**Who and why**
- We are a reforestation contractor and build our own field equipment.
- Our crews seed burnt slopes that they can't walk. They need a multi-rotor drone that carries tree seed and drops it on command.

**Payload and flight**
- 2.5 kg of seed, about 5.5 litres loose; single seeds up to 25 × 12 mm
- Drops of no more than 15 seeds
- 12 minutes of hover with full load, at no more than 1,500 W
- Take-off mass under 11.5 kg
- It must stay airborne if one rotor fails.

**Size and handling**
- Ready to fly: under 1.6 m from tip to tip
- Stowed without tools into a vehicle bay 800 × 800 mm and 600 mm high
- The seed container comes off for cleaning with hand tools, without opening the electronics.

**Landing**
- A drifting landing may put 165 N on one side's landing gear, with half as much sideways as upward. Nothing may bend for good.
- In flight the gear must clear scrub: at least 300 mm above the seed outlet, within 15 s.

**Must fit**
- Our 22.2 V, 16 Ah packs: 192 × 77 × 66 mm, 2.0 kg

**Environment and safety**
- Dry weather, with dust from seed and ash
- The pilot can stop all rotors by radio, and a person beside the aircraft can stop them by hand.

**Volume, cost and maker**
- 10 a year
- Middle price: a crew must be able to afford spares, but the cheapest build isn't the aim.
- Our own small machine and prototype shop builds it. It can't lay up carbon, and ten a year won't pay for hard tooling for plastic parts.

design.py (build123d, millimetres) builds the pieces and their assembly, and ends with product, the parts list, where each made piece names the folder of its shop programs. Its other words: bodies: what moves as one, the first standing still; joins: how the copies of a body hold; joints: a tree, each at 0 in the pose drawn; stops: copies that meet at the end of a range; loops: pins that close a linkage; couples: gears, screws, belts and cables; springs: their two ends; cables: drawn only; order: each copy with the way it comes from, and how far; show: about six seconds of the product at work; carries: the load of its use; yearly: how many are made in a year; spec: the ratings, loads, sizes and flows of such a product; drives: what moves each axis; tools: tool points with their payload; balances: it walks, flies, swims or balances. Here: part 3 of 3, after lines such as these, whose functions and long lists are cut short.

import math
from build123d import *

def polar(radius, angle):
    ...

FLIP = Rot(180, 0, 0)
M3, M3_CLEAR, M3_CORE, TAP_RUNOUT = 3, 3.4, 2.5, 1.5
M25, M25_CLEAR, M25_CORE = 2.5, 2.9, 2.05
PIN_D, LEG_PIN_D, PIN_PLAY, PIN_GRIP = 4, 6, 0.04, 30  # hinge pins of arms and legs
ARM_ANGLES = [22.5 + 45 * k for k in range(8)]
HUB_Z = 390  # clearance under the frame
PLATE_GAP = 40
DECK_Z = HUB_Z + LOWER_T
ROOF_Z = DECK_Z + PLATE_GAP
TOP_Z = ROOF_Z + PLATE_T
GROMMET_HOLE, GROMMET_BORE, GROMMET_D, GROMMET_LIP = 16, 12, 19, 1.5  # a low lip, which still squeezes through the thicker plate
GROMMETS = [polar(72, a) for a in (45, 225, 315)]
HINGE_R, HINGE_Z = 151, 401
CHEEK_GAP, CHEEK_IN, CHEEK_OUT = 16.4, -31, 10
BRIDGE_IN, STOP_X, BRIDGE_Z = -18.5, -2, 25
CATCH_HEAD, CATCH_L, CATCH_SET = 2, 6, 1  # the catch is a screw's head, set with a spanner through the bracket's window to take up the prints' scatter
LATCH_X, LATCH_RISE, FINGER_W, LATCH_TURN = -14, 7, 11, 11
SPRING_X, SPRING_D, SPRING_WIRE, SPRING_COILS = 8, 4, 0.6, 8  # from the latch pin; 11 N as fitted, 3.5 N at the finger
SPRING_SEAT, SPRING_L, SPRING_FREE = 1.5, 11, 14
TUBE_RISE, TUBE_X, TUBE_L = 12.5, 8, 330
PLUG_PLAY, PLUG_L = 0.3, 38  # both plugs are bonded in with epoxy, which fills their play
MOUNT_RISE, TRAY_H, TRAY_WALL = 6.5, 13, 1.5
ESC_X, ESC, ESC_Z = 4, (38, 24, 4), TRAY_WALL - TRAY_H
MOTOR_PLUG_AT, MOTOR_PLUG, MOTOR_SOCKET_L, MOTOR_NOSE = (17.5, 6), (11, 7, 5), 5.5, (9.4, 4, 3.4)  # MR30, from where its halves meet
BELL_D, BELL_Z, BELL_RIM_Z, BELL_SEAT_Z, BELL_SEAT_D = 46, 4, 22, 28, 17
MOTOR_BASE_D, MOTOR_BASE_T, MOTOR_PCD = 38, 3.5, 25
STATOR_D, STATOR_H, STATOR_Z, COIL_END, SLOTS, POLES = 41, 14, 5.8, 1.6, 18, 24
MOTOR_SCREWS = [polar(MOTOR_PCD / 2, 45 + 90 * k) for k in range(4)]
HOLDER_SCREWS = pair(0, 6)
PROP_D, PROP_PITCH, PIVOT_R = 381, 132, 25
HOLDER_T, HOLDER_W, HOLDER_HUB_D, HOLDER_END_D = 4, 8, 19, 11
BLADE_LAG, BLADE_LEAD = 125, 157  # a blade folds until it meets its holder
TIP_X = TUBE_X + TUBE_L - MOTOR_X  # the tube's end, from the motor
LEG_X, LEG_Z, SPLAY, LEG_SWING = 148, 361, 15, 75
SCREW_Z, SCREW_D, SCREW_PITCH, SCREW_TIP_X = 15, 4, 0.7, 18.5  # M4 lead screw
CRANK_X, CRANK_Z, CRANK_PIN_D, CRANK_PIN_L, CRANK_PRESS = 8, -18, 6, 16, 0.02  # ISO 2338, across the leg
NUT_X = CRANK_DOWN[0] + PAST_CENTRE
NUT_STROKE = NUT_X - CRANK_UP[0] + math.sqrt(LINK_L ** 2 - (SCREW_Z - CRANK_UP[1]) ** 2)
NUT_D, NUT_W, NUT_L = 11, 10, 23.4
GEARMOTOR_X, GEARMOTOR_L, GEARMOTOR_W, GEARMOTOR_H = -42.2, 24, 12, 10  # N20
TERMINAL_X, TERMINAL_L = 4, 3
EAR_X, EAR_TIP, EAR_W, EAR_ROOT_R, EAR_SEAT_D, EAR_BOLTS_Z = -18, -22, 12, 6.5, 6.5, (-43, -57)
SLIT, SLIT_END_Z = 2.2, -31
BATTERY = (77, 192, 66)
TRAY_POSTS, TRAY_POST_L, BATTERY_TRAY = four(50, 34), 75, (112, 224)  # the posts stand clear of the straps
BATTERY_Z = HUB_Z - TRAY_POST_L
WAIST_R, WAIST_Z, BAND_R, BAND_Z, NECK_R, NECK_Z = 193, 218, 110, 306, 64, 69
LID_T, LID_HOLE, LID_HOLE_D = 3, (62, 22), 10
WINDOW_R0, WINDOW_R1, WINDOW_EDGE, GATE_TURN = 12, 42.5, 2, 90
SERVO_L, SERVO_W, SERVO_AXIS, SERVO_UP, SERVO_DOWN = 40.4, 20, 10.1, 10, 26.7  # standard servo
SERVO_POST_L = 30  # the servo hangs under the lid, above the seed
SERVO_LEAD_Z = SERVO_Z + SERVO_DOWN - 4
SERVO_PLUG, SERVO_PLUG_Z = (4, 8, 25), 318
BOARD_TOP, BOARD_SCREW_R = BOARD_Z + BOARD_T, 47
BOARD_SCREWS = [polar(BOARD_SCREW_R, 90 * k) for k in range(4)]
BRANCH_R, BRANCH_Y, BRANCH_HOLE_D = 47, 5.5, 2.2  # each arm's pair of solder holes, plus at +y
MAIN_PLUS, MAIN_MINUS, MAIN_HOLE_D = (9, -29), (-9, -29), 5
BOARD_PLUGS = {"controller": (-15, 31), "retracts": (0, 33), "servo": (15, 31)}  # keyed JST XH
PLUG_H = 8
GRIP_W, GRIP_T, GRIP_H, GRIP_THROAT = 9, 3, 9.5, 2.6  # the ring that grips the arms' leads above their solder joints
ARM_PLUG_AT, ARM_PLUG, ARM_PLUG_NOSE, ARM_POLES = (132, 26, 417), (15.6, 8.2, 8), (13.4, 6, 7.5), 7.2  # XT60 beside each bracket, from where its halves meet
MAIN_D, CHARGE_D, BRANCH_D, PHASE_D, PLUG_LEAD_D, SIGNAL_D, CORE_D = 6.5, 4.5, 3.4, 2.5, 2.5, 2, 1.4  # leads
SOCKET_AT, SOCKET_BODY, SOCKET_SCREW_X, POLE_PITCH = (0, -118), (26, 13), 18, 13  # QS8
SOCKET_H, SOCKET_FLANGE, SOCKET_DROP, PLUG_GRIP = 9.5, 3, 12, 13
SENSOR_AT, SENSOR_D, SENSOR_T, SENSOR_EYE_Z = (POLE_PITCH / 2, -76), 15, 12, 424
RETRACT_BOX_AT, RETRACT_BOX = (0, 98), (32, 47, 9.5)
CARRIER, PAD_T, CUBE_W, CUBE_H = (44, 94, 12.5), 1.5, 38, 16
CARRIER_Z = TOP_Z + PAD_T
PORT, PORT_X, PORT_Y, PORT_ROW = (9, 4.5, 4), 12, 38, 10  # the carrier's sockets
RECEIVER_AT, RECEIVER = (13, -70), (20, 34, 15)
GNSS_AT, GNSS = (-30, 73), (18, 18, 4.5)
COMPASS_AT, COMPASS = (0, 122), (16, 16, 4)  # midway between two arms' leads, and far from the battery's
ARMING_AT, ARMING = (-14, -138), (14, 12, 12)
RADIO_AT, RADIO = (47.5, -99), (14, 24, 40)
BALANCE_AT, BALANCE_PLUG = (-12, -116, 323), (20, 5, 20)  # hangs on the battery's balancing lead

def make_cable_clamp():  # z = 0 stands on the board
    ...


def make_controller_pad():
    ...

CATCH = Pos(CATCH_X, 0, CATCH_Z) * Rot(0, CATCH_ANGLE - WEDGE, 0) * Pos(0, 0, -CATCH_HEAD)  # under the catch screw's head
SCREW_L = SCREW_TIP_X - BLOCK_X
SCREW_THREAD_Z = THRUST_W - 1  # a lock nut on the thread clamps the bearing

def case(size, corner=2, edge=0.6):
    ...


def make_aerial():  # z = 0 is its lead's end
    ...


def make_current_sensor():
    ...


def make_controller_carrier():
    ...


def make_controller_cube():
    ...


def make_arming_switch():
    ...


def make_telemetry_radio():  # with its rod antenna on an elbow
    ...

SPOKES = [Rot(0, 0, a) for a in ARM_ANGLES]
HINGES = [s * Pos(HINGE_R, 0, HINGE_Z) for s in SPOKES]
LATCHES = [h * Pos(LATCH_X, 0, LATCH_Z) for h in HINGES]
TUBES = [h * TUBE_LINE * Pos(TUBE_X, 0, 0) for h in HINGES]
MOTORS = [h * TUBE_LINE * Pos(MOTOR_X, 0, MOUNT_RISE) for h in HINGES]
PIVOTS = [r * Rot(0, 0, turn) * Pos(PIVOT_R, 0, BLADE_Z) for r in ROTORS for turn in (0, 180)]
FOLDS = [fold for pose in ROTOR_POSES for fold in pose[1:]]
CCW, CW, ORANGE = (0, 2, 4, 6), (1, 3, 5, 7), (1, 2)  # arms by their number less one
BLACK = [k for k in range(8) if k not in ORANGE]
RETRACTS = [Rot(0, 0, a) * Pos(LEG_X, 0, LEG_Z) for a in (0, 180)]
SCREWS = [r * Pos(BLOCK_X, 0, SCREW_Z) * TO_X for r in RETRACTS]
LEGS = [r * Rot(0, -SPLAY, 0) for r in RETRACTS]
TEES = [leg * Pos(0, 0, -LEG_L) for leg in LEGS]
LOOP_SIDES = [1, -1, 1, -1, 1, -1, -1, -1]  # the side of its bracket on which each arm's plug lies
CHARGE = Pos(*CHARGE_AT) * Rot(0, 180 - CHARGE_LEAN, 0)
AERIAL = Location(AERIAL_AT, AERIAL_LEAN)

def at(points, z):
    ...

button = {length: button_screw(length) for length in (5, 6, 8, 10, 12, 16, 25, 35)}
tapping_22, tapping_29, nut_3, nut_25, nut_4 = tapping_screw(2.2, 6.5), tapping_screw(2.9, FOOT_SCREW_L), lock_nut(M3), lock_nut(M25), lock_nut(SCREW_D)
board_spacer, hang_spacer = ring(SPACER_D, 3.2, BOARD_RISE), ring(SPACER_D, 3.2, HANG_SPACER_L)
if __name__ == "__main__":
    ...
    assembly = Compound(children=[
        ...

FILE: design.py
        *[p * board_spacer for p in at(BOARD_SCREWS, DECK_Z)],  # Board spacer
        *[p * FLIP * button[25] for p in at(BOARD_SCREWS, HUB_Z)],  # Board screw
        Pos(0, 0, BOARD_TOP) * make_cable_clamp(),  # Cable clamp-1
        *[p * nut_3 for p in at(BOARD_SCREWS, BOARD_TOP + GRIP_H)],  # Board nut
        Pos(*SENSOR_AT, DECK_Z) * make_current_sensor(),  # Current sensor-1
        Pos(*RETRACT_BOX_AT, DECK_Z) * case(RETRACT_BOX),  # Retract controller-1
        Pos(*ARMING_AT, DECK_Z) * make_arming_switch(),  # Arming switch-1
        Pos(0, 0, TOP_Z) * make_controller_pad(),  # Controller pad-1
        Pos(0, 0, CARRIER_Z) * make_controller_carrier(),  # Controller carrier-1
        Pos(0, 0, CARRIER_Z + CARRIER[2]) * make_controller_cube(),  # Controller cube-1
        Pos(*RECEIVER_AT, TOP_Z) * case(RECEIVER),  # Radio receiver-1
        AERIAL * make_aerial(),  # Receiver aerial-1
        Pos(*GNSS_AT, TOP_Z) * case(GNSS),  # Satellite receiver-1
        Pos(*COMPASS_AT, TOP_Z) * case(COMPASS),  # Compass-1
        Pos(*RADIO_AT, BATTERY_Z) * make_telemetry_radio(),  # Telemetry radio-1
    ])


# ======================================================================== Product
def point(place, x=0, y=0, z=0):
    return [round(v, 3) for v in (place * Pos(x, y, z)).position]


def way(place, x, y, z):
    return [round(v, 5) for v in ((place * Pos(x, y, z)).position - place.position).normalized()]


def copies(name, each, k=0):
    """The copies of a piece that belong to unit k, where each unit has so many."""
    return [f"{name}-{each * k + i + 1}" for i in range(each)]


def made(folder, material, finish, **more):
    return {"folder": folder, "material": material, "finish": finish, **more}


def bought(name, material, finish, grams, threads=None):
    return {"bought": name, "material": material, "finish": finish, "grams": grams, **({"threads": threads} if threads else {})}


def standard(name, finish="blackened steel"):
    return {"bought": name, "finish": finish}


def thread(start, end, d=M3, male=False):
    return {"male": male, "d": d, "pitch": {M25: 0.45, M3: 0.5, SCREW_D: SCREW_PITCH}[d], "from": list(start), "to": list(end)}


WORLD = Location()
ARMS, SIDES = range(8), ("right", "left")
MOTOR = "brushless outrunner motor 4114, 400 KV, 22.2 V 500 W, shaft 4"
GEARMOTOR = "high-power micro metal gear motor N20, 150:1, 6 V, 210 rpm, 0.036 N m running, 0.23 N m and 1.6 A stalled"
SERVO_NAME = "hobby servo standard 60 g, digital, 180 deg, 2 N m, with aluminium double-arm horn"
CONTROLLER = "flight controller Cube Orange on its carrier, 5 V 3 W"
CONNECTOR = "anti-spark battery connector QS8-S, 110 A, 180 A peak"
ARM_CONNECTOR = "keyed connector XT60, 30 A, 60 A peak"
BLADE = "folding propeller blade 15 x 5.2 inch, moulded in carbon-filled nylon, 9000 rpm, sold in balanced pairs"
ORANGE_PLASTIC, BLACK_PLASTIC, GREY_PLASTIC = "#f2561d plastic", "black plastic", "#6e6668 plastic"
pieces = {
    "Lower plate": made("lower_plate", "aluminium 7075-T6", "black anodised"),
    "Top plate": made("top_plate", "aluminium 7075-T6", "dark grey anodised"),

    "Hinge bracket": made("hinge_bracket", "PA12", BLACK_PLASTIC),
    "Hinge pin": made("hinge_pin", "stainless steel 303", "stainless steel"),
    "Latch": made("latch", "aluminium 6061-T6", "red anodised", threads=[thread((0, 0, LATCH_RISE), (0, 0, PIN_D / 2), M25)]),
    "Latch pin": made("latch_pin", "stainless steel 303", "stainless steel"),
    "Latch spring": made("latch_spring", "stainless steel 304", "stainless steel"),
    "Root fitting": made("root_fitting", "PA12", BLACK_PLASTIC),
    "Arm tube": made("arm_tube", "aluminium 6063-T6", "black anodised"),
    "Black tray": made("motor_tray", "PA12", BLACK_PLASTIC),
    "Orange tray": made("motor_tray", "PA12", ORANGE_PLASTIC),
    "Motor plate": made("motor_plate", "aluminium 7075-T6", "black anodised"),
    **{f"{colour} holder": made("blade_holder", "aluminium 7075-T6", f"{colour.lower()} anodised",
                                threads=[thread((x, 0, HOLDER_T), (x, 0, 0)) for x in (-PIVOT_R, PIVOT_R)]) for colour in ("Black", "Red")},
    **{f"{colour} cap": made("holder_cap", "aluminium 7075-T6", f"{colour.lower()} anodised") for colour in ("Black", "Red")},
    "Blade bush": made("blade_bush", "brass C360", "brass"),
    "Retract half A": made("retract_half_a", "aluminium 6061-T6", "black anodised"),
    "Retract half B": made("retract_half_b", "aluminium 6061-T6", "black anodised"),
    "Bearing block": made("bearing_block", "aluminium 6061-T6", "aluminium"),
    "Lead screw": made("lead_screw", "stainless steel 303", "stainless steel", threads=[thread((0, 0, SCREW_THREAD_Z), (0, 0, SCREW_L), SCREW_D, True)]),
    "Trunnion nut": made("trunnion_nut", "brass C360", "brass", threads=[thread((-NUT_D / 2, 0, 0), (NUT_D / 2, 0, 0), SCREW_D)]),
    "Leg link": made("leg_link", "aluminium 7075-T6", "black anodised"),
    "Leg pin": made("leg_pin", "stainless steel 17-4PH H900", "stainless steel"),
    "Leg socket": made("leg_socket", "aluminium 6061-T6", "black anodised", threads=[thread((EAR_X, SLIT / 2, z), (EAR_X, EAR_W / 2, z)) for z in EAR_BOLTS_Z]),
    "Tee": made("tee", "PA12", BLACK_PLASTIC),
    "Red cushion": made("cushion", "rubber EPDM", "#e8442e rubber"),
    "Black cushion": made("cushion", "rubber EPDM", "black rubber"),
    "Rail hanger": made("rail_hanger", "aluminium 6061-T6", "black anodised"),
    "Rail clamp": made("rail_clamp", "PA12", BLACK_PLASTIC),
    "Hopper lid": made("hopper_lid", "plywood", "plywood"),
    "Band panel": made("band_panel", "PETG", ORANGE_PLASTIC),
    "Port panel": made("port_panel", "PETG", ORANGE_PLASTIC),
    "Funnel panel": made("funnel_panel", "PETG", BLACK_PLASTIC),
    "Hopper floor": made("hopper_floor", "PETG", ORANGE_PLASTIC),
    "Gate": made("gate", "PA12", BLACK_PLASTIC),
    "Gate lip": made("gate_lip", "rubber NR", "black rubber"),
    "Spout": made("spout", "PETG", ORANGE_PLASTIC),
    "Battery tray": made("battery_tray", "aluminium 7075-T6", "black anodised"),
    "Battery pad": made("battery_pad", "foam", "black foam"),
    "Controller pad": made("controller_pad", "foam", "black foam"),
    "Power board": made("power_board", "FR4", "black plastic"),
    "Cable clamp": made("cable_clamp", "PA12", BLACK_PLASTIC),
    "CCW blade": bought(BLADE + ", anticlockwise", "PA6-CF30", GREY_PLASTIC, 12.4),
    "CW blade": bought(BLADE + ", clockwise", "PA6-CF30", GREY_PLASTIC, 12.4),
    "Leg tube": bought("carbon fibre tube 25 x 1, woven, cut to 319 and cross-drilled", "carbon fibre", BLACK_PLASTIC, 38),
    "Skid": bought("carbon fibre tube 16 x 1, woven, cut to 445 and cross-drilled", "carbon fibre", BLACK_PLASTIC, 32),
    "Rail": bought("carbon fibre tube 12 x 1, woven, cut to 295", "carbon fibre", BLACK_PLASTIC, 16),
    "Motor base": bought(MOTOR, "aluminium", "black anodised", 13, [thread((x, y, 0), (x, y, MOTOR_BASE_T)) for x, y in MOTOR_SCREWS]),
    "Motor stator": bought(MOTOR, "copper on silicon steel", "copper", 98),
    "Motor bearing": bought(MOTOR, "steel", "steel", 1),
    "Motor bell": bought(MOTOR, "aluminium and steel", "black anodised", 26, [thread((x, y, BELL_SEAT_Z), (x, y, BELL_SEAT_Z - 5)) for x, y in HOLDER_SCREWS]),
    "Motor magnets": bought(MOTOR, "neodymium", "nickel", 16),
    "Motor shaft": bought(MOTOR, "steel", "steel", 3),
    "Speed controller": bought("brushless speed controller 40 A, 22.2 V, opto, with finned heat sink and MR30 socket", "circuit board with heat sink", "black anodised", 35),
    "Motor plug": bought("keyed plug MR30, 3 poles, 30 A peak, on the motor's leads", "PA6", "#f08a24 plastic", 1.2),
    "Arm socket": bought(ARM_CONNECTOR + ", socket on the board's lead", "PA6", "#e0b020 plastic", 3.3),
    "Arm plug": bought(ARM_CONNECTOR + ", plug on the speed controller's lead", "PA6", "#e0b020 plastic", 3.3),
    "Gear motor": bought(GEARMOTOR, "steel", "zinc steel", 8.5),
    "Gear motor shaft": bought(GEARMOTOR, "steel", "steel", 1.5),
    "Servo case": bought(SERVO_NAME, "PA6-GF30", BLACK_PLASTIC, 59),
    "Servo horn": bought(SERVO_NAME, "aluminium", "aluminium", 4),
    "Battery": bought("smart lithium polymer battery 6S 22.2 V 16 Ah 15C, with its own board for balancing, protection and thermistor", "lithium polymer", BLACK_PLASTIC, 2000),
    "Battery strap": bought("hook-and-loop strap 38 x 350", "fabric", "#8c8c90 plastic", 10),
    "Battery socket": bought(CONNECTOR + ", panel half", "PA6", BLACK_PLASTIC, 9),
    "Battery plug": bought(CONNECTOR + ", lead half", "PA6", BLACK_PLASTIC, 8),
    "Charge plug": bought("charging plug XT60 with cap, 60 A, on the battery's lead", "PA6", BLACK_PLASTIC, 6),
    "Balance plug": bought("balancing plug JST XH, 7 poles, with its grip, on the battery's lead", "PA6", "white plastic", 2),
    "Blade washer": bought("crest-to-crest wave spring washer for a 5 mm shaft, outside 8, free 2.8, 15 N at 1.7, 13 N/mm", "stainless steel", "stainless steel", 0.1),
    "Grommet": bought("rubber grommet for a 16 mm hole, 16 x 12, outside 19, 2.5 mm panel", "rubber", "black rubber", 1),
    "Servo plug": bought("servo plug and socket, 3 poles, keyed and latched, 3 A, in the servo's lead", "PA6", BLACK_PLASTIC, 1.5),
    "Current sensor": bought("Hall current sensor 200 A, 5 V, 9 mm eye", "ABS", "red plastic", 18),
    "Retract controller": bought("retract controller 6 V 2 A, two channels, each stopped at 0.6 A", "ABS", BLACK_PLASTIC, 16),
    "Arming switch": bought("arming push switch with lamp, 3.3 V", "ABS", "red plastic", 3),
    "Controller carrier": bought(CONTROLLER, "ABS", BLACK_PLASTIC, 38),
    "Controller cube": bought(CONTROLLER, "aluminium", "#f47a20 paint", 35),
    "Radio receiver": bought("radio receiver 2.4 GHz, 16 channels, 5 V", "ABS", BLACK_PLASTIC, 12),
    "Receiver aerial": bought("sleeve dipole aerial 2.4 GHz, on a coaxial lead", "PVC", "red plastic", 2),
    "Satellite receiver": bought("satellite receiver with patch antenna, 5 V", "ceramic", "white plastic", 6),
    "Compass": bought("three-axis compass module, 5 V", "ABS", BLACK_PLASTIC, 2),
    "Telemetry radio": bought("telemetry radio 433 MHz with rod antenna, 5 V", "ABS", BLACK_PLASTIC, 25),
    "Standoff": bought("hexagon standoff M3 x 40, female-female, aluminium", "aluminium", "black anodised", 2.5,
                       [thread((0, 0, 0), (0, 0, 8)), thread((0, 0, PLATE_GAP), (0, 0, PLATE_GAP - 8))]),
    "Leg standoff": bought("aluminium round spacer M3 x 40, plain, outside 8", "aluminium", "black anodised", 4.6),
    "Tray post": bought("hexagon standoff M3 x 75, female-female, aluminium", "aluminium", "black anodised", 4.9,
                        [thread((0, 0, 0), (0, 0, 8)), thread((0, 0, TRAY_POST_L), (0, 0, TRAY_POST_L - 8))]),
    "Servo post": bought("hexagon standoff M3 x 30, female-female, aluminium", "aluminium", "black anodised", 1.8,
                         [thread((0, 0, 0), (0, 0, 8)), thread((0, 0, SERVO_POST_L), (0, 0, SERVO_POST_L - 8))]),
    "Board spacer": bought("aluminium round spacer M3 x 6, plain, outside 6", "aluminium", "aluminium", 0.3),
    "Hopper spacer": bought("aluminium round spacer M3 x 30, plain, outside 6", "aluminium", "aluminium", 1.6),
    # Screws that go into tapped metal, and the latches' set screws, are bought with a nylon locking patch
    "Blade screw": standard("ISO7380 M3x12", "zinc steel"),
    **{name: standard("BEARING 624", "steel") for name in ("Thrust bearing outer", "Thrust bearing inner")},
    "Hinge clip": standard("DIN6799 3.2"),
    "Leg clip": standard("DIN6799 5"),
    "Crank pin": standard("ISO2338 6x16", "steel"),
    "Waist dowel": standard("ISO2338 3x8", "stainless steel"),
    "Catch screw": bought("thread-forming hexagon head screw M3 x 6, DIN 7500 D", "steel", "zinc steel", 0.7, [{**thread((0, 0, 0), (0, 0, -CATCH_L), male=True), "pitch": -0.5}]),
    "Spout insert": standard("INSERT M3x4", "brass"),
    **{name: standard("ISO7089 M3") for name in ("Hopper washer", "Servo washer")},
    **{name: standard("INSERT M3x5.7", "brass") for name in ("Bracket insert", "Tray insert", "Band insert", "Floor insert")},
    **{name: standard("ISO10511 M3", "stainless steel") for name in ("Retract nut", "Hanger nut", "Clamp nut", "Connector nut", "Board nut")},
    **{name: standard(f"ISO7380 M3x{length}") for length, names in {
        5: ("Motor screw",), 6: ("Retract screw", "Spout screw"),
        8: ("Standoff screw", "Top screw", "Rim screw", "Hanger screw", "Lid screw", "Post top screw", "Post bottom screw", "Servo post screw", "Servo screw"),
        10: ("Connector screw",), 16: ("Clamp bolt",), 25: ("Hanger bolt", "Board screw"), 35: ("Retract bolt",)}.items() for name in names},
    "Holder screw": standard("ISO7380 M3x8", "stainless steel"),
    "Mount screw": standard("ISO4762 M3x6"),
    "Socket bolt": standard("ISO4762 M3x12"),
    "Hopper bolt": standard("ISO4762 M3x50"),
    "Tie screw": standard("ISO4762 M3x50"),
    "Leg bolt": standard("ISO4762 M2.5x35"),
    "Skid bolt": standard("ISO7380 M2.5x25"),
    "Tee nut": standard("ISO10511 M2.5"),
    "Thrust nut": standard("ISO10511 M4", "zinc steel"),
    "Floor screw": standard("ISO10642 M3x10", "stainless steel"),
    "Tube screw": standard("TAPPING 2.2x6.5"),
    "Bracket screw": standard("TAPPING 2.9x9.5"),
    "Set screw": standard("ISO4026 M3x3"),
    "Latch screw": standard("ISO4026 M2.5x5"),
}


def tray_of(k):
    return f"Orange tray-{ORANGE.index(k) + 1}" if k in ORANGE else f"Black tray-{BLACK.index(k) + 1}"


def rotor_piece(k, name):
    return f"{'Red' if k in CW else 'Black'} {name}-{k // 2 + 1}"


def blades_of(k):
    return copies("CW blade" if k in CW else "CCW blade", 2, k // 2)


def motor_fixed(k):
    return [f"Motor base-{k + 1}", f"Motor stator-{k + 1}", *copies("Motor bearing", 2, k)]


def motor_turning(k):
    return [f"Motor {name}-{k + 1}" for name in ("bell", "magnets", "shaft")]


def cushions_of(k):
    return [f"Red cushion-{k + 1}", f"Black cushion-{k + 1}"]


BAND = [f"Band panel-{k + 1}" for k in range(5)] + ["Port panel-1"]
FUNNEL = copies("Funnel panel", 6)
bodies, joints, stops, joins, springs, drives, loops, couples = {"frame": ["Lower plate-1"]}, [], [], [], [], [], [], []
ARM_FOLDS = [76.9, 87.8, 87.8, 76.9] * 2  # a folded arm comes to rest on a skid or on the hopper
for k in ARMS:
    n, hinge, motor = k + 1, HINGES[k], MOTORS[k]
    arm, lever, rotor = f"arm {n}", f"latch {n}", f"rotor {n}"
    bodies[arm] = [f"Root fitting-{n}", f"Catch screw-{n}", f"Arm tube-{n}", *copies("Tube screw", 8, k), tray_of(k), *copies("Tray insert", 4, k), f"Speed controller-{n}",
                   f"Motor plug-{n}", f"Motor plate-{n}", *copies("Mount screw", 4, k), *copies("Motor screw", 4, k), *motor_fixed(k)]
    bodies[lever] = [f"Latch-{n}", f"Latch pin-{n}", f"Latch screw-{n}"]
    bodies[rotor] = [*motor_turning(k), rotor_piece(k, "holder"), rotor_piece(k, "cap"), *copies("Holder screw", 2, k), *copies("Blade screw", 2, k),
                     *copies("Blade bush", 2, k), *copies("Blade washer", 2, k)]
    joints += [
        {"name": lever, "type": "hinge", "on": "frame", "moves": lever, "at": point(LATCHES[k]), "axis": way(hinge, 0, 1, 0), "range": [0, LATCH_TURN]},
        {"name": arm, "type": "hinge", "on": "frame", "moves": arm, "at": point(hinge), "axis": way(hinge, 0, 1, 0), "range": [0, ARM_FOLDS[k]],
         "after": {lever: LATCH_TURN}, "lifted": True, "holds_by": [f"Latch-{n}", f"Catch screw-{n}"]},
        {"name": rotor, "type": "hinge", "on": arm, "moves": rotor, "at": point(motor), "axis": way(motor, 0, 0, 1)}]
    for i, letter in enumerate("ab"):
        blade, fold = f"blade {n}{letter}", FOLDS[2 * k + i]
        bodies[blade] = [blades_of(k)[i]]
        joints.append({"name": blade, "type": "hinge", "on": rotor, "moves": blade, "at": point(PIVOTS[2 * k + i]), "axis": way(motor, 0, 0, 1),
                       "range": [end - fold for end in ((-BLADE_LAG, BLADE_LEAD) if k in CCW else (-BLADE_LEAD, BLADE_LAG))],
                       "after": {f"blade {n}{'ba'[i]}": -FOLDS[2 * k + 1 - i]},
                       "holds_by": [copies("Blade washer", 2, k)[i], blades_of(k)[i]]})
    stops += [{"joint": arm, "at": 0, "between": [f"Root fitting-{n}", f"Hinge bracket-{n}"]}, {"joint": lever, "at": 0, "between": [f"Latch-{n}", f"Catch screw-{n}"]},
              {"joint": lever, "at": LATCH_TURN, "between": [f"Latch-{n}", "Top plate-1"]}]
    springs.append({"copy": f"Latch spring-{n}", "from": ["frame", point(hinge, LATCH_X + SPRING_X, 0, ROOF_Z - SPRING_SEAT - HINGE_Z)],
                    "to": [lever, point(hinge, LATCH_X + SPRING_X, 0, ROOF_Z - SPRING_SEAT + SPRING_L - HINGE_Z)]})
    joins += [[f"Speed controller-{n}", tray_of(k), "glue"], *[[c, tray_of(k), "press"] for c in copies("Tray insert", 4, k)],
              *[[c, f"Hinge bracket-{n}", "press"] for c in copies("Bracket insert", 2, k)]]
    joins += [[f"Root fitting-{n}", f"Arm tube-{n}", "glue"], [tray_of(k), f"Arm tube-{n}", "glue"],  # epoxy
              [f"Motor plug-{n}", f"Speed controller-{n}", "press"], [f"Arm plug-{n}", f"Arm socket-{n}", "press"]]
    drives.append({"joint": rotor, "by": [f"Motor stator-{n}", f"Motor magnets-{n}"], "rated": 0.36, "peak": 0.5, "speed": 8400 * 6})

for k, side in enumerate(SIDES):
    n, retract = k + 1, RETRACTS[k]
    leg, slider, spindle = f"{side} leg", f"{side} nut", f"{side} screw"
    bodies[leg] = [f"Leg socket-{n}", f"Crank pin-{n}", *copies("Socket bolt", 2, k), f"Leg tube-{n}", f"Tee-{n}", f"Skid-{n}", f"Leg bolt-{n}", f"Skid bolt-{n}",
                   *copies("Tee nut", 2, k), *cushions_of(k)]
    bodies[slider] = [f"Trunnion nut-{n}"]
    bodies[spindle] = [f"Lead screw-{n}", f"Gear motor shaft-{n}", f"Set screw-{n}", f"Thrust bearing inner-{n}", f"Thrust nut-{n}"]
    trunnion, across = point(retract, NUT_X, 0, SCREW_Z), way(retract, 0, -1, 0)
    joints += [
        {"name": slider, "type": "slide", "on": "frame", "moves": slider, "at": trunnion, "axis": way(retract, -1, 0, 0), "range": [0, NUT_STROKE], "lifted": True},
        {"name": leg, "type": "hinge", "on": "frame", "moves": leg, "at": point(retract), "axis": across},
        {"name": spindle, "type": "hinge", "on": "frame", "moves": spindle, "at": point(SCREWS[k]), "axis": way(retract, 1, 0, 0)}]
    for letter, link_name in zip("ab", copies("Leg link", 2, k)):
        bodies[f"{side} link {letter}"] = [link_name]
        joints.append({"name": f"{side} link {letter}", "type": "hinge", "on": slider, "moves": f"{side} link {letter}", "at": trunnion, "axis": across})
        loops.append({"between": [f"{side} link {letter}", leg], "at": point(LEGS[k], CRANK_X, 0, CRANK_Z), "axis": across})
    stops += [{"joint": slider, "at": end, "between": [f"Trunnion nut-{n}", f"Retract half A-{n}"]} for end in (0, NUT_STROKE)]
    couples.append({"follows": spindle, "drive": slider, "ratio": 360 / SCREW_PITCH, "between": [f"Lead screw-{n}", f"Trunnion nut-{n}"]})
    joins += [[f"Leg tube-{n}", f"Leg socket-{n}", "clamp"], [f"Crank pin-{n}", f"Leg socket-{n}", "press"], [f"Thrust bearing outer-{n}", f"Bearing block-{n}", "press"],
              *[[c, f"Skid-{n}", "press"] for c in cushions_of(k)]]
    # 0.036 N m, 0.076 at the controller's limit, through an M4 screw of 28% efficiency; screw, grooves and pins run in lithium grease
    drives.append({"joint": slider, "by": [f"Gear motor-{n}", f"Gear motor shaft-{n}"], "rated": 90, "peak": 190, "speed": 2.45, "brake": True})

bodies["gate"] = ["Gate-1", *copies("Gate lip", 2), "Servo horn-1"]
joints.append({"name": "gate", "type": "hinge", "on": "frame", "moves": "gate", "at": [0, 0, NECK_Z], "axis": [0, 0, 1], "range": [0, GATE_TURN]})
drives.append({"joint": "gate", "by": ["Servo case-1", "Servo horn-1"], "rated": 0.6, "peak": 1.8, "speed": 330})  # at 6 V
joins += [*[[c, "Gate-1", "glue"] for c in copies("Gate lip", 2)], *[[c, "Hopper floor-1", "press"] for c in copies("Spout insert", 4)]]
for k in range(6):
    joins += [[BAND[k], BAND[k - 1], "glue"], [FUNNEL[k], FUNNEL[k - 1], "glue"], [BAND[k], FUNNEL[k], "glue"],
              *[[c, panel[k], "glue"] for c in copies("Waist dowel", 2, k) for panel in (BAND, FUNNEL)],
              [f"Floor insert-{k + 1}", FUNNEL[k], "press"], *[[c, BAND[k], "press"] for c in copies("Band insert", 2, k)]]
for k in range(4):
    joins += [[f"Rail-{k // 2 + 1}", f"{name}-{k + 1}", "clamp"] for name in ("Rail hanger", "Rail clamp")]
joins += [[strap_name, held, "tie"] for strap_name in copies("Battery strap", 2) for held in ("Battery-1", "Battery tray-1")]
joins += [["Battery plug-1", "Battery socket-1", "press"], ["Battery pad-1", "Battery tray-1", "glue"], ["Controller pad-1", "Top plate-1", "glue"],
          ["Controller carrier-1", "Controller pad-1", "glue"],
          *[[f"{name}-1", "Top plate-1", "glue"] for name in ("Radio receiver", "Satellite receiver", "Compass")], ["Telemetry radio-1", "Battery tray-1", "glue"],
          *[[f"{name}-1", "Lower plate-1", "glue"] for name in ("Current sensor", "Retract controller", "Arming switch")]]


# ---- Order of assembly
def put(names, place=WORLD, side=None, travel=30):
    step = {"put": [names] if isinstance(names, str) else names}
    return {**step, "from": way(place, *side), "travel": travel} if side else step


ABOVE, BELOW, OUTSIDE, INSIDE, LEFT, RIGHT = (0, 0, 1), (0, 0, -1), (1, 0, 0), (-1, 0, 0), (0, 1, 0), (0, -1, 0)


def retract_steps(k):
    n, r, leg = k + 1, RETRACTS[k], LEGS[k]
    return [
        {"group": f"spindle {n}", "steps": [
            put(f"Bearing block-{n}"), put([f"Thrust bearing outer-{n}", f"Thrust bearing inner-{n}"], r, OUTSIDE, 10), put(f"Lead screw-{n}", r, INSIDE, 50),
            put(f"Thrust nut-{n}", r, OUTSIDE, 40), put(f"Trunnion nut-{n}", r, OUTSIDE, 15), put([f"Gear motor-{n}", f"Gear motor shaft-{n}"], r, INSIDE, 15),
            put(f"Set screw-{n}", r, LEFT, 10),
            put(f"Leg socket-{n}", leg, BELOW, 20), put(f"Crank pin-{n}", r, RIGHT, 20),
            put(f"Leg link-{2 * k + 1}", r, RIGHT, 15), put(f"Leg link-{2 * k + 2}", r, LEFT, 15)]},
        {"group": f"retract {n}", "steps": [
            put(f"Retract half B-{n}"), put(f"@spindle {n}", r, RIGHT), put(f"Retract half A-{n}", r, RIGHT), put(copies("Retract bolt", 2, k), r, RIGHT, 40),
            put(copies("Retract nut", 2, k), r, LEFT, 15),
            put(f"Leg pin-{n}", r, RIGHT, 40), put(f"Leg clip-{n}", r, BELOW, 15)]},
        put(f"@retract {n}", side=BELOW), put(copies("Retract screw", 2, k), side=ABOVE)]


def leg_steps(k):
    n, leg = k + 1, LEGS[k]
    rear, front = (LEFT, RIGHT) if k == 0 else (RIGHT, LEFT)
    leg_nut, skid_nut = copies("Tee nut", 2, k)
    return [
        {"group": f"leg {n}", "steps": [
            put(f"Tee-{n}"), put(f"Skid-{n}", leg, LEFT, 260), put(f"Leg tube-{n}", leg, ABOVE, 40), put(f"Leg bolt-{n}", leg, OUTSIDE, 40), put(leg_nut, leg, INSIDE, 15),
            put(f"Skid bolt-{n}", leg, OUTSIDE), put(skid_nut, leg, INSIDE, 15), put(f"Red cushion-{n}", leg, rear, 35), put(f"Black cushion-{n}", leg, front, 35)]},
        put(f"@leg {n}", leg, BELOW, 45), put(copies("Socket bolt", 2, k), leg, RIGHT)]


def hopper_steps():
    """The floor locates each funnel panel and the dowels each band panel, while the adhesive sets."""
    inserts = [step for k in range(6) for step in (
        {"group": f"funnel {k + 1}", "steps": [put(FUNNEL[k]), put(f"Floor insert-{k + 1}", side=BELOW, travel=10), put(copies("Waist dowel", 2, k), side=ABOVE, travel=10)]},
        {"group": f"band {k + 1}", "steps": [put(BAND[k]), put(copies("Band insert", 2, k), side=ABOVE, travel=10)]})]
    funnel = [step for k in range(6) for step in (put(f"@funnel {k + 1}", side=ABOVE), put(f"Floor screw-{k + 1}", side=BELOW))]
    pinch = [step for k in range(2) for name in ("Hanger", "Clamp") for step in (
        put(copies(f"{name} bolt", 2, k), RETRACTS[k], OUTSIDE), put(copies(f"{name} nut", 2, k), RETRACTS[k], INSIDE, 10))]
    return [
        *inserts,
        {"group": "gate", "steps": [put("Gate-1"), put("Gate lip-1", side=RIGHT, travel=10), put("Gate lip-2", side=LEFT, travel=10)]},
        {"group": "lid", "steps": [
            put(["Servo case-1", "Servo horn-1"]), put(copies("Servo post", 4), side=ABOVE), put(copies("Servo washer", 4), side=BELOW), put(copies("Servo screw", 4), side=BELOW),
            put("Hopper lid-1", side=ABOVE), put(copies("Servo post screw", 4), side=ABOVE)]},
        {"group": "hopper", "steps": [
            put("Hopper floor-1"), put(copies("Spout insert", 4), side=BELOW, travel=10), *funnel, *[put(f"@band {k + 1}", side=ABOVE) for k in range(6)],
            put("Spout-1", side=BELOW), put(copies("Spout screw", 4), side=BELOW, travel=70), put("@gate", side=ABOVE, travel=250),
            put("@lid", side=ABOVE, travel=60), put(copies("Lid screw", 8), side=ABOVE), put(copies("Hopper spacer", 4), side=ABOVE),
            put(copies("Rail clamp", 4), side=ABOVE), put(copies("Hopper washer", 4), side=ABOVE), put(copies("Hopper bolt", 4), side=ABOVE, travel=60)]},
        put("@hopper", side=BELOW, travel=70), put(copies("Rail", 2), side=LEFT, travel=300), *pinch]


def arm_steps(k):
    n, motor, hinge, screws = k + 1, MOTORS[k], HINGES[k], copies("Tube screw", 8, k)
    return [
        {"group": f"motor {n}", "steps": [put(motor_fixed(k) + motor_turning(k)), put(f"Motor plate-{n}", motor, BELOW, 10), put(copies("Motor screw", 4, k), motor, BELOW, 10)]},
        {"group": f"boom {n}", "steps": [
            put(f"Arm tube-{n}"), put(f"Root fitting-{n}", motor, INSIDE, 45), put(tray_of(k), motor, OUTSIDE, 45), put(screws[:4], motor, LEFT, 10), put(screws[4:], motor, RIGHT, 10),
            put(f"Catch screw-{n}", hinge * CATCH, ABOVE, 10), put(copies("Tray insert", 4, k), motor, ABOVE, 10), put(f"Speed controller-{n}", motor, ABOVE, 20),
            {"put": [f"Motor plug-{n}"], "path": [[step * v for v in way(motor, *side)] for side, step in ((RIGHT, 5), (ABOVE, 15))]}, put(f"@motor {n}", motor, ABOVE, 15),
            put(copies("Mount screw", 4, k), motor, ABOVE)]},
        put(f"@boom {n}", hinge, OUTSIDE, 50), put(f"Hinge pin-{n}", hinge, RIGHT, 34), put(f"Hinge clip-{n}", hinge, ABOVE, 40)]


def latch_steps(k):
    return [put(f"Latch-{k + 1}", side=ABOVE, travel=40), put(f"Latch pin-{k + 1}", HINGES[k], RIGHT, 15), put(f"Latch screw-{k + 1}", side=ABOVE, travel=10)]


def rotor_steps(k):
    return [put(part, MOTORS[k], ABOVE, 15) for part in (
        rotor_piece(k, "holder"), copies("Holder screw", 2, k), copies("Blade bush", 2, k), blades_of(k), copies("Blade washer", 2, k), rotor_piece(k, "cap"),
        copies("Blade screw", 2, k))]


order = [  # the board comes with its leads and their sockets soldered in, so that nothing is soldered in the hub
    put("Lower plate-1"), put(copies("Grommet", 3), side=ABOVE), put(copies("Board screw", 4), side=BELOW), put(copies("Board spacer", 4), side=ABOVE),
    put("Power board-1", side=ABOVE), put("Cable clamp-1", side=ABOVE), put(copies("Board nut", 4), side=ABOVE),
    put(["Battery socket-1", "Current sensor-1", "Retract controller-1", "Arming switch-1"], side=ABOVE), put(copies("Connector screw", 2), side=ABOVE),
    put(copies("Connector nut", 2), side=BELOW),
    put(copies("Standoff", 6), side=ABOVE), put(copies("Standoff screw", 6), side=BELOW), put(copies("Hinge bracket", 8), side=ABOVE), put(copies("Bracket screw", 32), side=BELOW),
    put(copies("Bracket insert", 16), side=ABOVE, travel=10),
    *[step for k in ARMS for step in arm_steps(k)], *retract_steps(0), *retract_steps(1),
    put(copies("Tray post", 4), side=BELOW), put(copies("Post top screw", 4), side=ABOVE), put("Battery tray-1", side=BELOW), put(copies("Post bottom screw", 4), side=BELOW),
    put("Battery pad-1", side=LEFT, travel=280), {"put": copies("Battery strap", 2), "in_place": "threaded"},
    put(copies("Rail hanger", 4), side=BELOW), put(copies("Hanger screw", 8), side=ABOVE),
    put(copies("Arm socket", 8), side=ABOVE), *[put(f"Arm plug-{k + 1}", SPOKES[k], INSIDE, 10) for k in ARMS],
    put(copies("Leg standoff", 4), side=ABOVE), put("Top plate-1", side=ABOVE), put(copies("Tie screw", 4), side=ABOVE, travel=60),
    put(copies("Top screw", 6) + copies("Rim screw", 16), side=ABOVE),
    put(copies("Latch spring", 8), side=ABOVE), *[step for k in ARMS for step in latch_steps(k)], *leg_steps(0), *leg_steps(1),
    put(["Controller pad-1", "Radio receiver-1", "Satellite receiver-1", "Compass-1"], side=ABOVE), put(["Controller carrier-1", "Controller cube-1"], side=ABOVE),
    *hopper_steps(), *[step for k in ARMS for step in rotor_steps(k)],
    put("Telemetry radio-1", side=RIGHT, travel=50), put("Battery-1", side=LEFT, travel=280), put("Battery plug-1", side=BELOW, travel=15),
    {"put": ["Servo plug-1"], "path": [[0, 0, -8], [260, 0, 0]]}, {"put": ["Balance plug-1"], "path": [[0, 0, 20], [0, -80, 0]]},
    put(["Charge plug-1", "Receiver aerial-1"], side=RIGHT, travel=60)]

# ---- Wiring
# 22.2 V rail: 6S battery, 68 A in hover and 180 A peak, by 8 AWG leads through the anti-spark connector and the current sensor to the power board.
#   The battery's own board guards its cells. There is no common fuse: each arm has its own of 30 A, so that one arm's fault leaves seven rotors and the controller.
#   Eight 14 AWG pairs, 22.5 A each, run from the board to an XT60 plug at the hub's rim, and on through hinge and tube to a 40 A speed controller.
#   Each pair lies close together, to keep its field from the compass. Three phases, with slack to lift the motor, end in an MR30 plug on the speed controller.
#   The speed controllers sense the rotors from the windings: there are no encoders or brakes. Each takes its throttle by a twisted pair, plugged into the flight controller.
#   An arm's fold draws 35 mm of each lead out of its loop in the hub.
# 5 V rail, 3 A converter on the board, fused at its input: flight controller, and from its sockets the radio receiver, satellite receiver, compass, telemetry radio,
#   current sensor and arming switch.
# 6 V rails, two such converters: one for the gate servo (driver built in, 2.3 A stalled), one for the retract controller, which drives both gear motors
#   (0.3 A running) and stops each at 0.6 A. The flight controller's lead also carries the gate and retract signals, which the board passes on to their plugs.
# Stop: the arming switch or the radio's kill command takes the throttle from all eight speed controllers; the battery plug cuts every rail.
RED, DARK, WHITE = "#c8282d plastic", "black plastic", "white plastic"
CARRIER_TOP = CARRIER_Z + CARRIER[2]
PLUG_Z, PORT_Z = BOARD_TOP + PLUG_H, CARRIER_TOP - PORT[2]
CARRIER_SIDE, CARRIER_MID = CARRIER[0] / 2, CARRIER_Z + CARRIER[2] / 2
BACK, FRONT = LEFT, RIGHT
LOOP_X = 96  # where the leads of an arm turn in the hub


def via(body, place, *stations):
    """Points of a cable on one body, each with the way that the cable runs there."""
    return [[body, point(place, *spot), way(place, *heading)] for spot, heading in stations]


def cable(d, finish, *runs):
    return {"d": d, "finish": finish, "through": [station for run in runs for station in run]}


def down_the_arm(k, y, w, esc_y):
    """From the root's wireway, along the tube and down into the tray."""
    arm, z = f"arm {k + 1}", w - MOUNT_RISE
    return (via(arm, TUBES[k], ((-TUBE_X, y, w), OUTSIDE), ((PLUG_L, y, w), OUTSIDE))
            + via(arm, MOTORS[k], ((TIP_X - PLUG_L, y, z), OUTSIDE), ((TIP_X, y, z), OUTSIDE), ((ESC_X - ESC[0] / 2, esc_y, ESC_Z + ESC[2] / 2), (1, 0, -0.1))))


def power_leads(k, pole, finish):
    """Board to socket along the deck; plug to speed controller by a loop that pays out as the arm folds."""
    (x, y, z), side, close, wide = ARM_PLUG_AT, LOOP_SIDES[k], pole * (BRANCH_D / 2 + 0.1), pole * ARM_POLES / 2
    y, deck, socket_end = side * y, DECK_Z + 3.5, x + ARM_PLUG[2]
    feed = via("frame", SPOKES[k], *[((BRANCH_R, pole * BRANCH_Y, height), ABOVE) for height in (BOARD_TOP, 413)], ((58, 3 * side + wide, 424), (1, 0.3 * side - 0.2 * pole, 0)),
               ((69, 8 * side + close, 413), (0, 0.15 * side, -1)), ((69, 9 * side + close, 407), (0, 0.15 * side, -1)), ((80, 12 * side + close, deck), (1, 0.2 * side, 0)),
               ((117, 20 * side + close, deck), (1, 0.2 * side, 0)), ((socket_end, y + wide, deck), OUTSIDE),
               ((socket_end + (z - deck) / 2, y + wide, (z + deck) / 2), ABOVE), ((socket_end, y + wide, z), INSIDE))
    loop = via("frame", SPOKES[k], ((x - 2 * ARM_PLUG[2], y + wide, z), INSIDE), ((LOOP_X, y + close, z), INSIDE), ((LOOP_X - side * (y / 2 + close), y / 2, z), (0, -side, 0)),
               ((LOOP_X, -close, z), OUTSIDE), ((HINGE_R + CHEEK_IN, -pole * BRANCH_Y, z), OUTSIDE))
    past_latch = via("frame", HINGES[k], ((BRIDGE_IN, -pole * BRANCH_Y, 17), (1, 0, 0.08)))
    return [cable(BRANCH_D, finish, feed), cable(BRANCH_D, finish, loop, past_latch, down_the_arm(k, -close, 6, -close))]


def phase_lead(k, x):
    """Down through the motor's plate, and round the tray to the plug."""
    (plug_x, plug_y), z, turn_x, turn_y = MOTOR_PLUG_AT, ESC_Z + ESC[2] + MOTOR_PLUG[2] / 2, 7.5, -5.5
    radius = plug_x - turn_x - x
    return cable(PHASE_D, DARK, via(f"arm {k + 1}", MOTORS[k], ((x, MOTOR_PCD / 2 + 1, STATOR_Z - COIL_END), BELOW), ((x - 0.5, 4, z), (-0.2, -1, 0)),
                                    ((turn_x - radius, turn_y, z), FRONT), ((turn_x, turn_y - radius, z), OUTSIDE), ((turn_x + radius, turn_y, z), BACK),
                                    ((turn_x + radius, plug_y - MOTOR_PLUG[1], z), BACK)))


def throttle_lead(k):
    """From the side of the flight controller, down through the nearest window of the top plate, and to the hinge by a loop over the power leads'."""
    sx, sy = (math.copysign(1, v) for v in polar(1, ARM_ANGLES[k]))
    side, z = -sx * sy, 424  # the side of the spoke on which that window lies
    if k % 4 in (0, 3):
        drop = [((CARRIER_SIDE, 3, CARRIER_MID), OUTSIDE), ((48, 3, CARRIER_MID + 4), OUTSIDE), ((66, 4, ROOF_Z), (1, 0.1, -1))]
    else:
        drop = [((CARRIER_SIDE, 32, CARRIER_MID), OUTSIDE), ((38, 39, CARRIER_MID + 4), (1, 1, 0)), ((48, 54, ROOF_Z), (0.5, 0.9, -1))]
    drop = [((sx * x, sy * y, height), (sx * dx, sy * dy, dz)) for (x, y, height), (dx, dy, dz) in drop]
    loop = via("frame", SPOKES[k], ((85, side * 27, z), OUTSIDE), ((102, side * 27, z), OUTSIDE), ((109, side * 20, z), (0, -side, 0)), ((102, side * 13, z), INSIDE),
               ((LOOP_X, side * 13, z), INSIDE), ((LOOP_X - 7, side * 6, z), (0, -side, 0)), ((LOOP_X, -side, z), OUTSIDE), ((HINGE_R + CHEEK_IN, side * BRANCH_Y, 421), (1, 0, -0.05)))
    past_latch = via("frame", HINGES[k], ((BRIDGE_IN, side * BRANCH_Y, 20.5), (1, 0, 0.08)))
    return cable(SIGNAL_D, WHITE if k % 2 else DARK, via("frame", WORLD, *drop), loop, past_latch, down_the_arm(k, 0, 9.5, 2 * BRANCH_D))


def loose(d, finish, *stations):
    return cable(d, finish, via("frame", WORLD, *stations))


def through_grommet(k, dx=0, dy=0):
    x, y = GROMMETS[k]
    return [((x + dx, y + dy, z), BELOW) for z in (DECK_Z + GROMMET_LIP, HUB_Z - GROMMET_LIP)]


def battery_leads(side, finish, pad):
    """One pole: battery to plug, socket to board, and battery to the charging plug."""
    x, y, front, plug_end = SOCKET_AT[0] + side * POLE_PITCH / 2, SOCKET_AT[1], -BATTERY[1] / 2, DECK_Z - SOCKET_DROP - PLUG_GRIP
    charge = via("frame", WORLD, ((28, front, 372 + 3 * side), FRONT), ((43, -112, 372 + 3 * side), OUTSIDE), ((61, -94, 372 + 3 * side), (0.3, 1, 0)),
                 ((80, -68 - 3 * side, 369 + 3 * side), (1, 0.4, -0.3)), ((111 - 3 * side, -60 - 3 * side, 336), (0.4, 0, -1)))
    return [loose(MAIN_D, finish, ((x, front, plug_end - front + y), FRONT), ((x, y, plug_end), ABOVE)),
            loose(MAIN_D, finish, ((x, y, DECK_Z + SOCKET_H), ABOVE), ((x, y + 22, SENSOR_EYE_Z), BACK), ((x, pad[1] - 23.5, SENSOR_EYE_Z), BACK), ((*pad, BOARD_TOP), BELOW)),
            cable(CHARGE_D, finish, charge, via("frame", CHARGE, ((0, -3.6 * side, 0), ABOVE)))]


def retract_leads(pole, finish):
    """One core to each gear motor; the spare length of the left one hangs in a loop."""
    box, deck, z = RETRACT_BOX[0] / 2, 396 + pole, LEG_Z + SCREW_Z + pole * TERMINAL_X
    front, terminal = RETRACT_BOX_AT[1] - RETRACT_BOX[1] / 2, LEG_X + GEARMOTOR_X - GEARMOTOR_L - TERMINAL_L
    return [loose(SIGNAL_D, finish, ((box - 4, front, deck), FRONT), ((24, 61, deck), (1, -0.5, 0.1)), ((42, 55, deck + 7), (1, -0.2, 0)),
                  *through_grommet(0, 1 + pole, 2), ((60, 44, z - 3), (0.5, -1, 0)),
                  ((58, 27, z), (-0.5, -1, 0)), ((52, 10, z), FRONT), ((62, 0, z), OUTSIDE), ((terminal, 0, z), OUTSIDE)),
            loose(SIGNAL_D, DARK, ((4 - box, front, deck), FRONT), ((-24, 59, deck), (-1, -0.5, 0)), ((-63, 0, deck), FRONT), ((-58, -24, deck), (0.3, -1, 0.1)),
                  ((-53, -41, deck + 7), (0.2, -1, 0)), *through_grommet(1, pole, -pole), ((-62, -57, 378 - pole), (-1, -0.5, 0)),
                  ((-95, -64, 385 - pole), INSIDE), ((-120, -64, 385 - pole), INSIDE), ((-131 + 2 * pole, -64, 375), BELOW), ((-118, -63, 365 + 2 * pole), OUTSIDE),
                  ((-80, -56 + 2 * pole, 365 + 2 * pole), (1, 0.5, 0)), ((-50 - pole, -12, z), BACK), ((-62, 0, z), INSIDE), ((-terminal, 0, z), INSIDE))]


cables = [
    *[lead for k in ARMS for lead in (*power_leads(k, 1, RED), *power_leads(k, -1, DARK), throttle_lead(k), *[phase_lead(k, x) for x in (-PHASE_D, 0, PHASE_D)])],
    *battery_leads(1, RED, MAIN_PLUS), *battery_leads(-1, DARK, MAIN_MINUS), *retract_leads(1, RED), *retract_leads(-1, DARK),
    # board to retract controller, servo and flight controller
    loose(PLUG_LEAD_D, DARK, ((*BOARD_PLUGS["retracts"], PLUG_Z), ABOVE), ((0, 46, 421), BACK), ((0, 58, 409), (0, 0.2, -1)), ((0, RETRACT_BOX_AT[1] - RETRACT_BOX[1] / 2, 397), BACK)),
    loose(PLUG_LEAD_D, DARK, ((*BOARD_PLUGS["servo"], PLUG_Z), ABOVE), ((25, 32, 418), (1, 0.3, 0)), ((46, 43, 412), (0.7, 0.5, -0.7)), *through_grommet(0, 3.5, -2.5),
          ((*LID_HOLE, SERVO_PLUG_Z + SERVO_PLUG[2]), BELOW)),

    loose(PLUG_LEAD_D, DARK, ((*LID_HOLE, SERVO_PLUG_Z), BELOW), ((*LID_HOLE, BAND_Z), BELOW), ((45, 10, 288), (-1, -0.6, 0)), ((20, 0, SERVO_LEAD_Z), INSIDE),
          ((SERVO_AXIS, 0, SERVO_LEAD_Z), INSIDE)),
    loose(PLUG_LEAD_D, RED, ((*BOARD_PLUGS["controller"], PLUG_Z), ABOVE), ((-25, 32, 418), (-1, 0.3, 0.1)), ((-52, 50, 422), (-1, 1, 0.4)), ((-66, 64, TOP_Z), (-0.3, 0.5, 1)),
          ((-68, 72, 456), (0, 0.3, 1)), ((-59, 82, 468), (1, 0.4, 0)), ((-46, 79, 454), (0.4, -0.6, -1)), ((-38, 54, CARRIER_MID), (0.3, -1, 0)),
          ((-CARRIER_SIDE, 40, CARRIER_MID), OUTSIDE)),
    # the battery's balancing lead, and the radio receiver's aerial
    loose(CORE_D, RED, ((-26, -BATTERY[1] / 2, 356), FRONT), ((-15, -113, 343), (0.4, -0.5, -1)), (BALANCE_AT, BELOW)),
    cable(CORE_D, RED, via("frame", WORLD, ((9, RECEIVER_AT[1] - RECEIVER[1] / 2, 441), FRONT), ((8, -124, 430), (0, -1, -0.8)), ((14, -155, 404), (0.4, -1, -1.2)),
                           ((28, -160, 365), (0, 0.3, -1)), ((8, -141, 300), (-0.3, 0, -1))), via("frame", AERIAL, ((0, 0, 0), BELOW))),
    # flight controller to compass, satellite receiver, radio receiver, arming switch, current sensor and telemetry radio
    loose(CORE_D, DARK, ((PORT_X, PORT_Y, PORT_Z), ABOVE), ((PORT_X, PORT_Y, CARRIER_TOP), ABOVE), ((PORT_X, 45, 455), BACK), ((PORT_X, 80, TOP_Z + 2), BACK),
          ((COMPASS_AT[0], COMPASS_AT[1] - COMPASS[1] / 2, TOP_Z + 2), BACK)),
    loose(CORE_D, RED, ((-PORT_X, PORT_Y, PORT_Z), ABOVE), ((-PORT_X, PORT_Y, CARRIER_TOP), ABOVE), ((-PORT_X, 45, 455), BACK), ((-PORT_X, 64, 441), (0, 1, -0.7)),
          ((GNSS_AT[0] + GNSS[0] / 2, GNSS_AT[1], TOP_Z + 2), INSIDE)),
    loose(CORE_D, RED, ((0, -PORT_Y, PORT_Z), ABOVE), ((0, -PORT_Y, CARRIER_TOP), ABOVE), ((4, -50, 460), (0.3, -1, 0)), ((8, -62, TOP_Z + RECEIVER[2]), BELOW)),
    loose(PLUG_LEAD_D, WHITE, ((-PORT_X, -PORT_Y, PORT_Z), ABOVE), ((-PORT_X, -PORT_Y, CARRIER_TOP), ABOVE), ((-11, -48, 457), FRONT), ((-9, -100, 440), (0, -1, -0.5)),
          ((-10, -122, 428), (-0.2, -1, -1)), ((ARMING_AT[0], ARMING_AT[1] + 3, DECK_Z + ARMING[2]), BELOW)),
    loose(CORE_D, WHITE, ((CARRIER_SIDE, -41, CARRIER_MID), OUTSIDE), ((36, -43, 440), (1, -0.3, -0.5)), ((44, -47, 428), (0.2, -0.3, -1)), ((36, -52, 399), (-1, -0.6, -0.6)),
          ((16, -62, 396), (-1, -0.6, 0)), ((SENSOR_AT[0], SENSOR_AT[1] + SENSOR_T / 2, 396), FRONT)),
    loose(SIGNAL_D, RED, ((CARRIER_SIDE, -22, CARRIER_MID), OUTSIDE), ((44, -34, 446), (1, -1, 0)), ((57, -51, ROOF_Z), (0.1, -0.3, -1)), *through_grommet(2), ((55, -78, 376), (0, -1, -0.1)),
          ((RADIO_AT[0], RADIO_AT[1], BATTERY_Z + RADIO[2]), BELOW))]

unfold = {f"blade {k + 1}{letter}": -FOLDS[2 * k + i] for k in ARMS for i, letter in enumerate("ab")}


def spin(turns):
    return {f"rotor {k + 1}": 360 * turns * (1 if k in CCW else -1) for k in ARMS}


product = {
    "name": "Eight-rotor seed-spreading drone",
    "yearly": 10,
    "pieces": pieces, "bodies": bodies, "joins": joins, "joints": joints, "stops": stops, "loops": loops, "couples": couples, "springs": springs,
    "drives": drives, "cables": cables, "order": order, "balances": True,
    "tools": [{"on": "Hopper floor-1", "at": [0, 0, NECK_Z], "payload_kg": 2.5}],
    "show": [
        {"move": unfold, "seconds": 1},
        {"move": {**spin(3), "right nut": NUT_STROKE, "left nut": NUT_STROKE}, "seconds": 1.8, "steady": True},
        *[{"move": {**spin(4 + k), "gate": angle}, "seconds": 0.6, "steady": True} for k, angle in enumerate((GATE_TURN, 0) * 2)],
        {"move": {**spin(10), "right nut": 0, "left nut": 0}, "seconds": 1.8, "steady": True}],
    "carries": [{"on": FUNNEL, "newtons": 25}],  # the seed
    "spec": {"grams": 7400,  # estimate: 4.6 kg of aircraft, 2 kg of battery, 0.8 kg of hopper
             "volts": 22.2, "watts": 1500, "run_hours": 0.2,
             "loads": [{"on": "Motor plate-6", "newtons": 25, "way": [0, 0, 1], "at": point(MOTORS[5])},  # a rotor's full thrust
                       {"on": "Tee-1", "newtons": 165, "way": [1, 0, 2], "at": point(TEES[0])}]},  # a drifting landing at 3 g
}
